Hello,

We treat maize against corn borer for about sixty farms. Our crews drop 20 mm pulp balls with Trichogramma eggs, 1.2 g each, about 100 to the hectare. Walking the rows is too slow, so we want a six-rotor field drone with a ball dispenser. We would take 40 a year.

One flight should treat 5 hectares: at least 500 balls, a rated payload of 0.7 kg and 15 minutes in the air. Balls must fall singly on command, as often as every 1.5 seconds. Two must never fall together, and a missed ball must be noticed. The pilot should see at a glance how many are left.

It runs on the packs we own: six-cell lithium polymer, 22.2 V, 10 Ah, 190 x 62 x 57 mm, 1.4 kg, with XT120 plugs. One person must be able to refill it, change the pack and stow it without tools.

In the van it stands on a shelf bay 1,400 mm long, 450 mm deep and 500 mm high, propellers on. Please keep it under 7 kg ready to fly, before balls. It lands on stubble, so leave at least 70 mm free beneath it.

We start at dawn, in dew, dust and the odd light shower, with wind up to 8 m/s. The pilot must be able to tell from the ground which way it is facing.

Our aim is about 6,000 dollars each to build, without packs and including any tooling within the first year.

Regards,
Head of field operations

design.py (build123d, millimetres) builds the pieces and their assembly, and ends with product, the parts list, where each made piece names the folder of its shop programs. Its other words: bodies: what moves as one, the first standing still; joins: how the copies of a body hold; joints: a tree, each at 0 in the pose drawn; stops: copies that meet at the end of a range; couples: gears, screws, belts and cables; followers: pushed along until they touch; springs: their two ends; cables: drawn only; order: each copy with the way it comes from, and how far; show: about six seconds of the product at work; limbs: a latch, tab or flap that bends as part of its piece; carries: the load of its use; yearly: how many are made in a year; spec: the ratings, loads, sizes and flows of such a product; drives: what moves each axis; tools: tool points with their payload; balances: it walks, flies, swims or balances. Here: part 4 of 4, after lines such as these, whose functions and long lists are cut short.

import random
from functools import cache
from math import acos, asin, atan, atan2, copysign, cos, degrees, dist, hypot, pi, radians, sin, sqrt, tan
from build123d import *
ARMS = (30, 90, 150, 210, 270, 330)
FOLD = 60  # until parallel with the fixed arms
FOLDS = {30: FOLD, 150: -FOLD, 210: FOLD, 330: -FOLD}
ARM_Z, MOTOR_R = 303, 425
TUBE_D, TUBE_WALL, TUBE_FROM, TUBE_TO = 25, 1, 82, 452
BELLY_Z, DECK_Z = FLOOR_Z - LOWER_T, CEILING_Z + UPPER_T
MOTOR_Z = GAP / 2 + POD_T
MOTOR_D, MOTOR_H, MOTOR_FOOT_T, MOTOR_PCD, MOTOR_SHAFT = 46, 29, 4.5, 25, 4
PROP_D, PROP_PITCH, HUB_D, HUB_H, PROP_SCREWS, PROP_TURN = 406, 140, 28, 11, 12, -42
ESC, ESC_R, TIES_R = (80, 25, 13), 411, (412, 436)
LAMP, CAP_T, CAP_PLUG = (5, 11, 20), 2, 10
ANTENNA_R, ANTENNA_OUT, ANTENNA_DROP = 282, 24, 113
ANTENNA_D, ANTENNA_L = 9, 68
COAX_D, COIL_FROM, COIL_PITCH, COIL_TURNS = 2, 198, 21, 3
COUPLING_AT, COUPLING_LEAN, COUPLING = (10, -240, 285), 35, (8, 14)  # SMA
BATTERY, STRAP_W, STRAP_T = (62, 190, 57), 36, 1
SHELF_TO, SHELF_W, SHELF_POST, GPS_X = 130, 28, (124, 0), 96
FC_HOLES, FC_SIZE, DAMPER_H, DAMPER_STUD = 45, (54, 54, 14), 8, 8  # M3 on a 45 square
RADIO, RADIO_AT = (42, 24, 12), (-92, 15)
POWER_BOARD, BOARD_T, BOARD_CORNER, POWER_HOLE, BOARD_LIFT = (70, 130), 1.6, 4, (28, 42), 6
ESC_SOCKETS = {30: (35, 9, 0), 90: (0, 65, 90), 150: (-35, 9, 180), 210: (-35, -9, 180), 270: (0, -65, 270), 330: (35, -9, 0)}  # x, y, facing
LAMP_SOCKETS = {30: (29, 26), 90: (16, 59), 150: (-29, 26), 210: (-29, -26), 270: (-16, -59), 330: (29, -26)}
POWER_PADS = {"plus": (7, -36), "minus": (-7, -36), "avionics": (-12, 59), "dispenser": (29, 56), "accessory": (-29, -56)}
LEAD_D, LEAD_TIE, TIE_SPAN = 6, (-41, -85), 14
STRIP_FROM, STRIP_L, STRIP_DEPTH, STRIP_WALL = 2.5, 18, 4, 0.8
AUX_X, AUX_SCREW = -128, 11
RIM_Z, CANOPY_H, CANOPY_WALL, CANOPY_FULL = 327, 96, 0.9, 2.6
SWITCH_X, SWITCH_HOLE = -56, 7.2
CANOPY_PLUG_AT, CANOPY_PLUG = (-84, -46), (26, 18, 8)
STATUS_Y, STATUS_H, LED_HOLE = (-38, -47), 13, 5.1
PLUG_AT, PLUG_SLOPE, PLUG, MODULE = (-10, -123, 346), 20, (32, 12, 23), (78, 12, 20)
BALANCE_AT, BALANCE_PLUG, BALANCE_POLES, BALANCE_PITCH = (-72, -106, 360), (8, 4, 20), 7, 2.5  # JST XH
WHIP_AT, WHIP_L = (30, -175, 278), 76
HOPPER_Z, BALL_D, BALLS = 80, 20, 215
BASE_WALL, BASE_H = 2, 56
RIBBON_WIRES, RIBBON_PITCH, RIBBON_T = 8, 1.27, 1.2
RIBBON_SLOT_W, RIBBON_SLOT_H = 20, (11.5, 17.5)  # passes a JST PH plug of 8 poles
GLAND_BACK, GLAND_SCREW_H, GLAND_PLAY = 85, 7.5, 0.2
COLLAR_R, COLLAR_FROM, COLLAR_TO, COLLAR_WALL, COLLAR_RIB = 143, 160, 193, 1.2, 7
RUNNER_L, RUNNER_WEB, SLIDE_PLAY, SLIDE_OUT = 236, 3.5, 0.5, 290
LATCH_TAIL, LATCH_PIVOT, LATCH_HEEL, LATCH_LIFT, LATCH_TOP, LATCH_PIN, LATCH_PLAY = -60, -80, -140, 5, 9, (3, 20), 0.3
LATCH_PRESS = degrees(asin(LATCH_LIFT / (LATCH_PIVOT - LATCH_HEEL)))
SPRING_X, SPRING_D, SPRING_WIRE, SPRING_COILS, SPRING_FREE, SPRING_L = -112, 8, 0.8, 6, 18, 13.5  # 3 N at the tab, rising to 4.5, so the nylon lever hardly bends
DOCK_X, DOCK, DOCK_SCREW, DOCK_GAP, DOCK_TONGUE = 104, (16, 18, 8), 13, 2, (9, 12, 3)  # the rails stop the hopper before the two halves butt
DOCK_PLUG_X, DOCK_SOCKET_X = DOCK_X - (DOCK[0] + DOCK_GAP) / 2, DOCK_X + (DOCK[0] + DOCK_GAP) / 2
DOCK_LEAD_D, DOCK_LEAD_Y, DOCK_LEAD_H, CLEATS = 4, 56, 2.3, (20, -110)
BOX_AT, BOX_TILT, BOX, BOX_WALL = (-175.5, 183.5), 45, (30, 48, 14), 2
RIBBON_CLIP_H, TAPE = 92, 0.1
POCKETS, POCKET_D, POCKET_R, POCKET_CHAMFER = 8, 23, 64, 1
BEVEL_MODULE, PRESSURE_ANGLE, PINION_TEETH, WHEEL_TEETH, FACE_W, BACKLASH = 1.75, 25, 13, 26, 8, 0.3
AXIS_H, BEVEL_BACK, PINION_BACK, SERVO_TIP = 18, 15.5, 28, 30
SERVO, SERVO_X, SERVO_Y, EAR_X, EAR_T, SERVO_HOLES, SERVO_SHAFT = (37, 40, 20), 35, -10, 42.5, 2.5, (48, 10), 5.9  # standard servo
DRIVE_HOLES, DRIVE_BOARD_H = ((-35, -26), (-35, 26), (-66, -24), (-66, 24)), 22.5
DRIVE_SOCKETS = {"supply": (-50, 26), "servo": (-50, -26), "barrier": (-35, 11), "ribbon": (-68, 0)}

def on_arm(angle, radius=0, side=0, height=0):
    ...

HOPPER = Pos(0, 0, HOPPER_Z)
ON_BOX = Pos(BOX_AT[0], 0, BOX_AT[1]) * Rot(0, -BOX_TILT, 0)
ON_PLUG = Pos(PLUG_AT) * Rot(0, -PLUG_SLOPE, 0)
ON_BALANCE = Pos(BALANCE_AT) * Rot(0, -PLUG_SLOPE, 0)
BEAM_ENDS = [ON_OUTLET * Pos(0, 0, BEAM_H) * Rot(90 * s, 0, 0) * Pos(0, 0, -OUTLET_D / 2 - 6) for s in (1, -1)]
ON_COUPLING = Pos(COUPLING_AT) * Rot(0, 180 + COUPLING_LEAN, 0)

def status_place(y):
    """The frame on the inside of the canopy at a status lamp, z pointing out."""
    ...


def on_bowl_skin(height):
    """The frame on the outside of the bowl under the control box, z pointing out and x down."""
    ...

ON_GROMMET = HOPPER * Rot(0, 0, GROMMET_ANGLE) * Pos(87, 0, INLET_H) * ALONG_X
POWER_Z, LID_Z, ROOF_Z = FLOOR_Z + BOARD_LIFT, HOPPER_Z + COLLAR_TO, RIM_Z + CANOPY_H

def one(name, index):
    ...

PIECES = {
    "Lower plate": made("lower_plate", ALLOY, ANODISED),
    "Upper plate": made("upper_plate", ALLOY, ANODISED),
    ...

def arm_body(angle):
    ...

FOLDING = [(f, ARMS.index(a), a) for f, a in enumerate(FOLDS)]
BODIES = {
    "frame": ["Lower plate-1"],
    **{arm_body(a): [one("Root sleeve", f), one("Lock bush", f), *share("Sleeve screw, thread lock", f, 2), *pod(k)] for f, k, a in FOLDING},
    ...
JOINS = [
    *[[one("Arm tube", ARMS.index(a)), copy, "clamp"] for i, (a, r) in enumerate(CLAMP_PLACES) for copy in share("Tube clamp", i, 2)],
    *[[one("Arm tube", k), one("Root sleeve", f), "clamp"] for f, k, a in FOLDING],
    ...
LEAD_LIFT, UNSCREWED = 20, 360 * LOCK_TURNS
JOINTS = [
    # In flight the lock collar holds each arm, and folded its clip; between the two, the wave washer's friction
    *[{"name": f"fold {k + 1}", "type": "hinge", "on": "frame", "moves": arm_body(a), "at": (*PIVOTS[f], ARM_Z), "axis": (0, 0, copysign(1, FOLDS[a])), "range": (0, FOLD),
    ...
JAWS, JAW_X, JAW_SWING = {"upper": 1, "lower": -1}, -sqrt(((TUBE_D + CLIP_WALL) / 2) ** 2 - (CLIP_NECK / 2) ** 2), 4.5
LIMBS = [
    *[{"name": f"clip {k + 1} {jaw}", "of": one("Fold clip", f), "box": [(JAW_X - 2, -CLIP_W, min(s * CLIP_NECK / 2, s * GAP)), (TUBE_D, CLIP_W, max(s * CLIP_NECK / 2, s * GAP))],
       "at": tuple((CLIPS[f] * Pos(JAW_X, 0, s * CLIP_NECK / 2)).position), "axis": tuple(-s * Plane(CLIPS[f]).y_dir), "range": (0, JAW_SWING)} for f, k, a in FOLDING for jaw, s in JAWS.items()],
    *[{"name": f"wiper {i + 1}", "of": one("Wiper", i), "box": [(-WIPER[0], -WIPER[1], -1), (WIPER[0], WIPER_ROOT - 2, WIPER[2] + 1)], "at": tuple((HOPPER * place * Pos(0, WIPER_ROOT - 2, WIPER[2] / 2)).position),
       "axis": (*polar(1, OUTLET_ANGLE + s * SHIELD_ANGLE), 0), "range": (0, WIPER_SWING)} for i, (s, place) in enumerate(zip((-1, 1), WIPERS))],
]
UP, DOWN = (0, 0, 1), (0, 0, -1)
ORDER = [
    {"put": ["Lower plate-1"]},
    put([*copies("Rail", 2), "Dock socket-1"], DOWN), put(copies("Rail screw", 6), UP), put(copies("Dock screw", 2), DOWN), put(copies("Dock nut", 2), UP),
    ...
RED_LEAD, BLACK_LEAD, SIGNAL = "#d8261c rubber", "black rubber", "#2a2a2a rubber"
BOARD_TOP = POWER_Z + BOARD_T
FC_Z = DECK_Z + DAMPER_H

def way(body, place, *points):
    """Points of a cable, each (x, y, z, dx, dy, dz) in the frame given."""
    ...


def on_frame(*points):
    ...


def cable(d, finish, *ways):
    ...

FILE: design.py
def arm_cables(angle):
    """A folding arm's leads enter its sleeve on the inside of the bend, so folding only slackens them; the supply pair gets there in a loop over the board."""
    place, body, (sx, sy, facing) = on_arm(angle), arm_body(angle), ESC_SOCKETS[angle]
    side, esc_z, esc_in, esc_out = copysign(1, FOLDS.get(angle, -1)), -MOTOR_Z - ESC[2] / 2, ESC_R - ESC[0] / 2, ESC_R + ESC[0] / 2
    socket = Pos(sx, sy, BOARD_TOP) * Rot(0, 0, facing)

    def root(height, across):
        if angle in FOLDS:
            return way(body, place, (68, 13 * side, height, 0.55, -side, 0), (84, 0, height, 1, 0, 0))
        return way(body, place, (TUBE_FROM + 2, across, height, 1, 0, 0))

    def loop(pole):
        y = pole * 2.5
        turn = [(7, y, 2, 1, 0, 0), (15.5, y, 10.5, 0, 0, 1), (7, y + side, 19, -1, 0.2 * side, 0), (-12, 20 * side, 12 - 1.6 * pole * side, 0, side, -0.15)]
        return way("frame", socket, (-8, y, 1.4, 1, 0, 0.1), *(turn if angle in FOLDS else []))

    def tip(across):
        return way(body, place, (TUBE_TO - 30, across, -4, 1, 0, 0), (TUBE_TO + 4, across, -4, 1, 0, 0), (TUBE_TO + 16, 1.6 * across, (esc_z - 4) / 2, 0, 0, -1), (esc_out + 0.5, 2 * across, esc_z, -1, 0, 0))

    supply = [cable(2.5, BLACK_LEAD, loop(pole), root(-3.5 - 1.5 * pole * side, pole * 2.5), tip(pole * 3.2)) for pole in (1, -1)]
    signal = cable(1.5, SIGNAL, way("frame", place, (8, 0, FC_Z - ARM_Z, 0, 0, -1), (20, 3 * side, 11, 1, 0.3 * side, 0)), way("frame", place, (36, 12 * side, 8, 1, 0.8 * side, 0)) if angle in FOLDS else [], root(4.4, 0), tip(0))
    lamp_lead = cable(1.5, SIGNAL, on_frame((*LAMP_SOCKETS[angle], BOARD_TOP, 0, 0, 1)), root(1.5, 3), way(body, place, (120, 3, 1.5, 1, 0, 0), (TUBE_TO + CAP_T, 0, 1.8, 1, 0, 0)))
    phases = [cable(2.5, BLACK_LEAD, way(body, place, (esc_in - 0.5, 6 * n - 2, esc_z, -1, 0, 0), (esc_in - 15 + 3 * n, -17.5 - n, -7, 0.1, -0.1, 1), (esc_in + 10 + 2 * n, 3 * n - 9, 20, 1, 0.3, 0.3),
                                         (MOTOR_R - MOTOR_D / 2 + 0.3, 3 * n, MOTOR_Z + 2.5, 1, 0, 0))) for n in (-1, 0, 1)]
    return [*supply, signal, lamp_lead, *phases]


def battery_cables():
    end, module_end = -BATTERY[1] / 2, 3 - PLUG[0] / 2 - MODULE[0]
    return [
        cable(LEAD_D, RED_LEAD, on_frame((24, end, 402, 0.2, -1, 0), (42, -117, 398, 1, -0.4, -0.7), (45, -123, 372, -0.6, 0, -1)), way("battery lead", ON_PLUG, (PLUG[0] / 2, 0, 5, -1, 0, 0))),
        cable(LEAD_D, BLACK_LEAD, on_frame((24, end, 378, 0.1, -1, 0), (46, -111, 380, 1, -0.2, 0), (66, -126, 370, 0, -1, -0.8), (46, -138, 360, -1, 0.2, -0.3)), way("battery lead", ON_PLUG, (PLUG[0] / 2, 0, -5, -1, 0, 0))),
        *[cable(LEAD_D, finish, way("battery lead", ON_PLUG, (module_end, 0, s * 4.5, -1, 0, 0)), way("battery lead", Location(), (-114, -108, 310 + 4 * s, 0, 1, 0.2)),
                on_frame((-88, -91 - 3.5 * s, 321, 1, 0.1, 0.2), (-65 + 4 * s, -89.5 - 3.5 * s, DECK_Z + STRIP_WALL + LEAD_D / 2 + 0.2, 1, 0.1, 0),
                         (LEAD_TIE[0], LEAD_TIE[1] - (LEAD_D / 2 + 0.1) * s, DECK_Z + LEAD_D / 2 + 0.1, 1, 0, 0), (-21 + 2 * s, -80 - 3 * s, 328, 1, 0.6, 0),
                         (POWER_PADS[pole][0], -56, 327, 0, 1, -0.4), (*POWER_PADS[pole], BOARD_TOP, 0, 0, -1)))
          for s, pole, finish in ((1, "plus", RED_LEAD), (-1, "minus", BLACK_LEAD))],
        cable(2, SIGNAL, way("battery lead", ON_PLUG, (module_end, 3.5, 0, -1, 0, 0)), way("battery lead", Location(), (-122, -107, 310, 0, 1, 0.3)),  # voltage and current to the flight controller
              on_frame((-110, -86, 324.5, 1, 1, 0.1), (-80, -68, 326, 1, 0.4, 0.1), (-40, -50, 333, 1, 0.4, 0.2), (-12, -FC_SIZE[1] / 2, FC_Z + 6, 0, 1, 0))),
        *[cable(1.3, BLACK_LEAD if n else RED_LEAD, on_frame((-25, end, 381 - 1.6 * n, 0, -1, 0), (-38, -107, 379 - 1.6 * n, -1, 0, -0.3)),
                way("balance lead", ON_BALANCE, (BALANCE_PLUG[0] / 2, 0, ((BALANCE_POLES - 1) / 2 - n) * BALANCE_PITCH, -1, 0, 0))) for n in range(BALANCE_POLES)],
    ]


def antenna_coil():
    """The spare length of the near antenna's lead, wound round its arm; the coupling hangs in the last turn."""
    radius, half = (TUBE_D + COAX_D) / 2 + 0.6, COUPLING[1] / 2
    quarters = [(cos(i * pi / 2), sin(i * pi / 2), COIL_FROM + COIL_PITCH * i / 4) for i in range(4 * COIL_TURNS + 1)]
    turns = on_frame(*[(radius * c, -y, ARM_Z - radius * s, -s, -COIL_PITCH / (2 * pi * radius), -c) for c, s, y in quarters])
    slack = way("frame", ON_COUPLING, (0, 0, -half, 0, 0, 1), (0, 0, half, 0, 0, 1)) + on_frame((-9, COUPLING_AT[1] - 4, COUPLING_AT[2] - 4, -0.6, -0.3, 1))
    return turns[:-4] + slack + turns[-3:-1]


def canopy_cables():
    """One plug on the deck serves the switch and both lamps; their loops let the canopy be lifted 130 before it is parted."""
    (x, y), half, z = CANOPY_PLUG_AT, CANOPY_PLUG[0] / 2, DECK_Z + CANOPY_PLUG[2] / 2
    return [
        cable(2.5, SIGNAL, on_frame((-FC_SIZE[0] / 2, -14, FC_Z + 6, -1, 0, 0), (-52, -31, 334, -1, -0.5, -0.2), (x + half, y, z, -1, 0, 0))),
        cable(2, SIGNAL, on_frame((x - half, y - 4, z, -1, 0, 0), (-111, y - 2, 346, 0, 0.3, 1), (-116, -10, 372, 0, 1, 0.2), (-92, 58, 376, 1, 0.2, 0), (-66, 22, 372, 0.3, -1, 0),
                                  (SWITCH_X, 0, ROOF_Z - CANOPY_WALL - 16, 0, 0, 1))),
        *[cable(1.5, SIGNAL, on_frame((x - half, y + 2 * i, z, -1, 0, 0), (-118, y + 24, 333 + 2 * i, 0, 1, 0.3), (-120, 14, 346 + 2 * i, 0.3, 1, 0.2), (-97, 14, 352 + 2 * i, 0.3, -1, 0), (-108, -26, 350 + 2 * i, -0.6, -1, -0.2)),
                way("frame", Pos(0, 0, RIM_Z) * status_place(at), (0, 0, -8, 0, 0, 1))) for i, at in enumerate(STATUS_Y)],
    ]


def avionics_cables():
    edge, mid, radio_end, radio_z = FC_SIZE[0] / 2, FC_Z + 6, RADIO_AT[0] + RADIO[0] / 2, DECK_Z + RADIO[2] / 2
    along_arm = {1: on_frame((15, 215, 295, 0, 1, 0), (ANTENNA_OUT, ANTENNA_R - 12, 294, 0, 1, 0)), -1: antenna_coil() + on_frame((ANTENNA_OUT - 3, 14 - ANTENNA_R, 302, 0.4, -0.6, -1))}
    return [
        cable(2.5, RED_LEAD, on_frame((*POWER_PADS["avionics"], BOARD_TOP, 0, 0, 1), (-8, 54, 322, 0, -0.3, 1), (-6, edge, mid, 0, -1, 0))),
        cable(2.5, SIGNAL, on_frame((edge, 6, mid, 1, 0, 0), (55, 20, 342, 1, 0.4, 0.3), (68, 18, 356, 0.6, -0.4, 0.6), (GPS_X - 18, 13, 359, 1, -0.7, 0))),
        *[cable(2, SIGNAL, on_frame((-edge, s * 8, mid, -1, 0, 0), (radio_end, s * 9, radio_z, -1, 0, 0))) for s in (1, -1)],
        *[cable(COAX_D, SIGNAL, on_frame((radio_end, s * 21, radio_z, 1, 0, 0), (-42, s * 33, 327, 1, s * 0.5, 0), (-6, s * 46, 325, 1, s * 0.6, -0.4), (16, s * 68, 311, 0.6, s, -0.3), (23, s * 90, 308, 0, s, 0),
                                         (23, s * 180, 308, 0, s, 0)), along_arm[s],
                on_frame((ANTENNA_OUT, s * ANTENNA_R, 280, 0, 0, -1), (ANTENNA_OUT, s * ANTENNA_R, ARM_Z - ANTENNA_DROP + ANTENNA_L, 0, 0, -1))) for s in (1, -1)],
        cable(COAX_D, SIGNAL, on_frame((radio_end, -25, radio_z, 1, 0, 0), (-42, -36, 326, 1, -0.5, 0), (-7, -50, 325, 1, -0.6, -0.4), (15, -71, 307, 0.6, -1, -0.4), (23, -92, 299, 0, -1, 0), (28, -160, 296, 0, -1, -0.2),
                                       (*WHIP_AT, 0, 0, -1))),
        cable(4, SIGNAL, way("frame", Pos(WHIP_AT), (0, 0, 0, 0, 0, -1), (3, 0, -WHIP_L / 2, 0, 0, -1), (0, 2, -WHIP_L, -0.1, 0, -1))),  # the receiver's second antenna
        cable(2.5, RED_LEAD, on_frame((*POWER_PADS["accessory"], BOARD_TOP, 0, 0, 1), (-27, -36, 316, 0, 1, 0), (-45, -2, 316, -1, 0, 0), (AUX_X + 6, 0, 312, -1, 0, 0))),
        cable(2.5, RED_LEAD, on_frame((*POWER_PADS["dispenser"], BOARD_TOP, 0, 0, 1), (27, 36, 316, 0, -1, 0), (45, 2, 316, 1, 0, 0), (112, 2, 300, 1, 0, -0.6), (128, 2, 285, 0, 0, -1), (DOCK_SOCKET_X + DOCK[0] / 2, 2, 277, -1, 0, 0))),
        cable(1.5, SIGNAL, on_frame((edge, 0, mid, 1, 0, 0), (78, -3, 323, 0.5, 0, -1), (116, -3, 301, 1, 0, -0.5), (128, -3, 285, 0, 0, -1), (DOCK_SOCKET_X + DOCK[0] / 2, -3, 277, -1, 0, 0))),
    ]


def dispenser_cables():
    board, lid, inlet = DRIVE_BOARD_H - BOARD_T, COLLAR_TO + DOCK_LEAD_H, RIBBON_SLOT_H[1] - RIBBON_T / 2
    hopper = lambda *points: way("hopper", HOPPER, *points)
    socket = lambda name, shift=0: (DRIVE_SOCKETS[name][0] + shift, DRIVE_SOCKETS[name][1], board, 0, 0, 1)
    ribbon = []
    for n in range(RIBBON_WIRES):
        y = (n - (RIBBON_WIRES - 1) / 2) * RIBBON_PITCH
        skin = lambda height: way("hopper", HOPPER * on_bowl_skin(height), (0, -y, 1.8, 1, 0, 0))
        ribbon.append(cable(RIBBON_T, "#b9b6ac plastic", way("hopper", HOPPER * ON_BOX, (-8.6, y, -BOX_WALL - 2, 0, 0, -1), (-8.6, y, -BOX[2] - 20, 0, 0, -1)), skin(122), skin(RIBBON_CLIP_H), skin(76),
                            hopper((-100, y, 53, 0.25, 0, -1), (-97, y, 22, 0, 0, -1), (-92, y, inlet, 1, 0, 0), (-GLAND_BACK, y, inlet, 1, 0, 0), (-75, y, 12, 1, 0, 0), (DRIVE_SOCKETS["ribbon"][0], y, board, 0, 0, 1))))
    return [
        cable(DOCK_LEAD_D, BLACK_LEAD, hopper((DOCK_PLUG_X - DOCK[0] / 2, 0, lid + 1.5, -1, 0, 0), (64, 30, lid, -0.5, 1, 0), (30, DOCK_LEAD_Y, lid, -1, 0, 0), (-124, DOCK_LEAD_Y, lid, -1, 0, 0), (-146, 67, 186, -0.2, 1, -1), (-122, 90, 136, 0.4, 0.1, -1),
                                    (-104, 86, 92, 0.4, -0.1, -1), (-78, 88, 50, 0.6, 0.3, -0.8), (-48, 112, 21, 1, 0.3, -0.3)),
              way("hopper", ON_GROMMET, (0, 0, 8, 0, 0, -1), (0, 0, -6, 0, 0, -1)), hopper((-40, 46, 7, -0.5, -1, 0), socket("supply"))),
        *[cable(1.2, finish, hopper((SERVO_X + 30, SERVO_Y - SERVO[1] / 2, AXIS_H + 1.3 * n, 0, -1, 0), (46, -55, 12 + 1.3 * n, -1, -0.2, 0), (-40, -38, 10 + 1.3 * n, -1, 0.8, 0), socket("servo", 2 * n)))
          for n, finish in ((-1.5, SIGNAL), (-0.5, SIGNAL), (0.5, RED_LEAD), (1.5, BLACK_LEAD))],
        cable(1.5, SIGNAL, way("hopper", HOPPER * BEAM_ENDS[0], (0, 0, -4, 0, 0, -1)), hopper((-10, 56, 11, -0.6, -1, 0), (-30, 18, 11, -0.5, -1, 0), socket("barrier"))),
        cable(1.5, SIGNAL, way("hopper", HOPPER * BEAM_ENDS[1], (0, 0, -4, 0, 0, -1)), hopper((50, 31, 11, -1, -0.2, 0), (-24, 16, 10, -1, -0.4, 0), socket("barrier"))),
        *ribbon,
    ]


# Supply rails
#   22.2 V, about 33 A in hover and 110 A at most: battery, XT120 plug (120 A), power module (120 A fuse), 8 AWG, power board (copper for 110 A);
#     from there six XT30 plugs (15 A lasting, 30 A peak) and 16 AWG pairs, which carry 6 A each in hover; the speed controllers' limit holds them to 18 A
#   12 V, 2 A, fused: converter on the power board, JST PH plugs; six lamps, the accessory socket and, through the dock, the dispenser board
#   5 V, 2 A: converter on the power board, a JST XH plug (3 A) that fits no 12 V socket; flight controller, which feeds the GPS receiver, both radios and the status lamps
#   5 V, 2 A: converter on the dispenser board; servo, display, Hall sensor and light barrier
# Each motor: three phase leads, 18.4 A at peak torque, from its 30 A speed controller, whose signal lead comes from the flight controller
# Battery gauge: the power module's sense lead takes voltage and current to the flight controller, which warns, returns and lands as the pack empties
# Arming switch and status lamps: through the canopy plug to the flight controller
# Servo: pulses from the dispenser board, which reads its angle back and takes its trigger from the flight controller through the dock
# Stopping: the arming switch or the radio cuts all six signals and the trigger; the XT120 plug cuts everything
# A lead of two to four thin cores is drawn as one, and the small plugs at its ends are left off
CABLES = [*(lead for a in ARMS for lead in arm_cables(a)), *battery_cables(), *avionics_cables(), *canopy_cables(), *dispenser_cables()]

STEP, SPIN = 360 / POCKETS, 1800
PAYLOAD_KG, BRIMFUL_KG = 0.7, 1.2  # balls up to the collar's pointer, and up to the lid
FULL_THRUST = 25  # newtons that each arm is built for; a rotor gives 24.6 at its top speed
RELEASED = {**{f"lock {k + 1}": UNSCREWED for f, k, a in FOLDING}, "latch": LATCH_PRESS, "battery lead": LEAD_LIFT}
STOWED = {**{f"fold {k + 1}": FOLD for f, k, a in FOLDING}, "hopper": SLIDE_OUT / 2}
product = {
    "name": "Agricultural hexacopter drone with Trichogramma ball dispenser",
    "yearly": 40,
    "pieces": PIECES,
    "bodies": BODIES,
    "joins": JOINS,
    "joints": JOINTS,
    "limbs": LIMBS,
    "followers": [{"joint": f"clip {k + 1} {jaw}", "between": [f"clip {k + 1} {jaw}", one("Arm tube", k)], "toward": -1} for f, k, a in FOLDING for jaw in JAWS],
    "springs": [{"copy": "Latch spring-1", "from": ["hopper", (SPRING_X, 0, LID_Z + LATCH_LIFT - SPRING_L)], "to": ["latch", (SPRING_X, 0, LID_Z + LATCH_LIFT)]}],
    "stops": [
        *[{"joint": f"fold {k + 1}", "at": at, "between": [one("Arm tube", k), one(name, f)]} for f, k, a in FOLDING for at, name in ((0, "Arm fork"), (FOLD, "Fold clip"))],
        *[{"joint": f"lock {k + 1}", "at": at, "between": [one("Lock collar", f), one(name, f)]} for f, k, a in FOLDING for at, name in ((0, "Arm fork"), (UNSCREWED, "Lock bush"))],
        *[{"joint": "latch", "at": at, "between": ["Latch-1", "Collar-1"]} for at in (0, LATCH_PRESS)],
        {"joint": "hopper", "at": 0, "between": ["Collar-1", "Rail-1"]}],
    # The servo turns the wheel; the wheel is named as the driven axis
    "couples": [{"follows": "servo output", "drive": "metering wheel", "ratio": -WHEEL_TEETH / PINION_TEETH, "between": ["Bevel pinion-1", "Bevel wheel-1"]}],
    "drives": [
        *[{"joint": f"rotor {k + 1}", "by": [one("Motor stator", k), one("Motor rotor", k)], "rated": 0.3, "peak": 0.55, "speed": 6400 * 6} for k in range(6)],
        {"joint": "metering wheel", "by": ["Servo case-1", "Servo output-1"], "rated": 0.5, "peak": 1.4, "speed": 180}],
    "tools": [{"on": "Base-1", "at": (0, 0, HOPPER_Z + BASE_H), "payload_kg": PAYLOAD_KG}],
    "carries": [{"on": ["Metering wheel-1", "Funnel-1"], "newtons": 10 * BRIMFUL_KG}],
    "balances": True,
    "cables": CABLES,
    "order": ORDER,
    "show": [
        *[{"move": {**{f"rotor {k + 1}": (-1) ** k * SPIN * n + (a - PROP_TURN) % 180 for k, a in enumerate(ARMS)}, "metering wheel": 2 * STEP * n}, "seconds": 1, "steady": True} for n in (1, 2, 3)],
        {"move": RELEASED, "seconds": 0.8},
        {"move": STOWED, "seconds": 1.2},
        {"move": dict.fromkeys(STOWED, 0), "seconds": 1.2},
        {"move": dict.fromkeys(RELEASED, 0), "seconds": 0.8}],
    "spec": {
        "grams": 6200,  # an estimate from the mass budget of such a drone
        "volts": 22.2, "watts": 720, "run_hours": 0.25, "use": "outdoor", "rpm": 4200,  # in hover, with the hopper half empty
        "loads": [{"on": one("Motor base", k), "newtons": FULL_THRUST, "way": UP} for k in range(2)]},
}
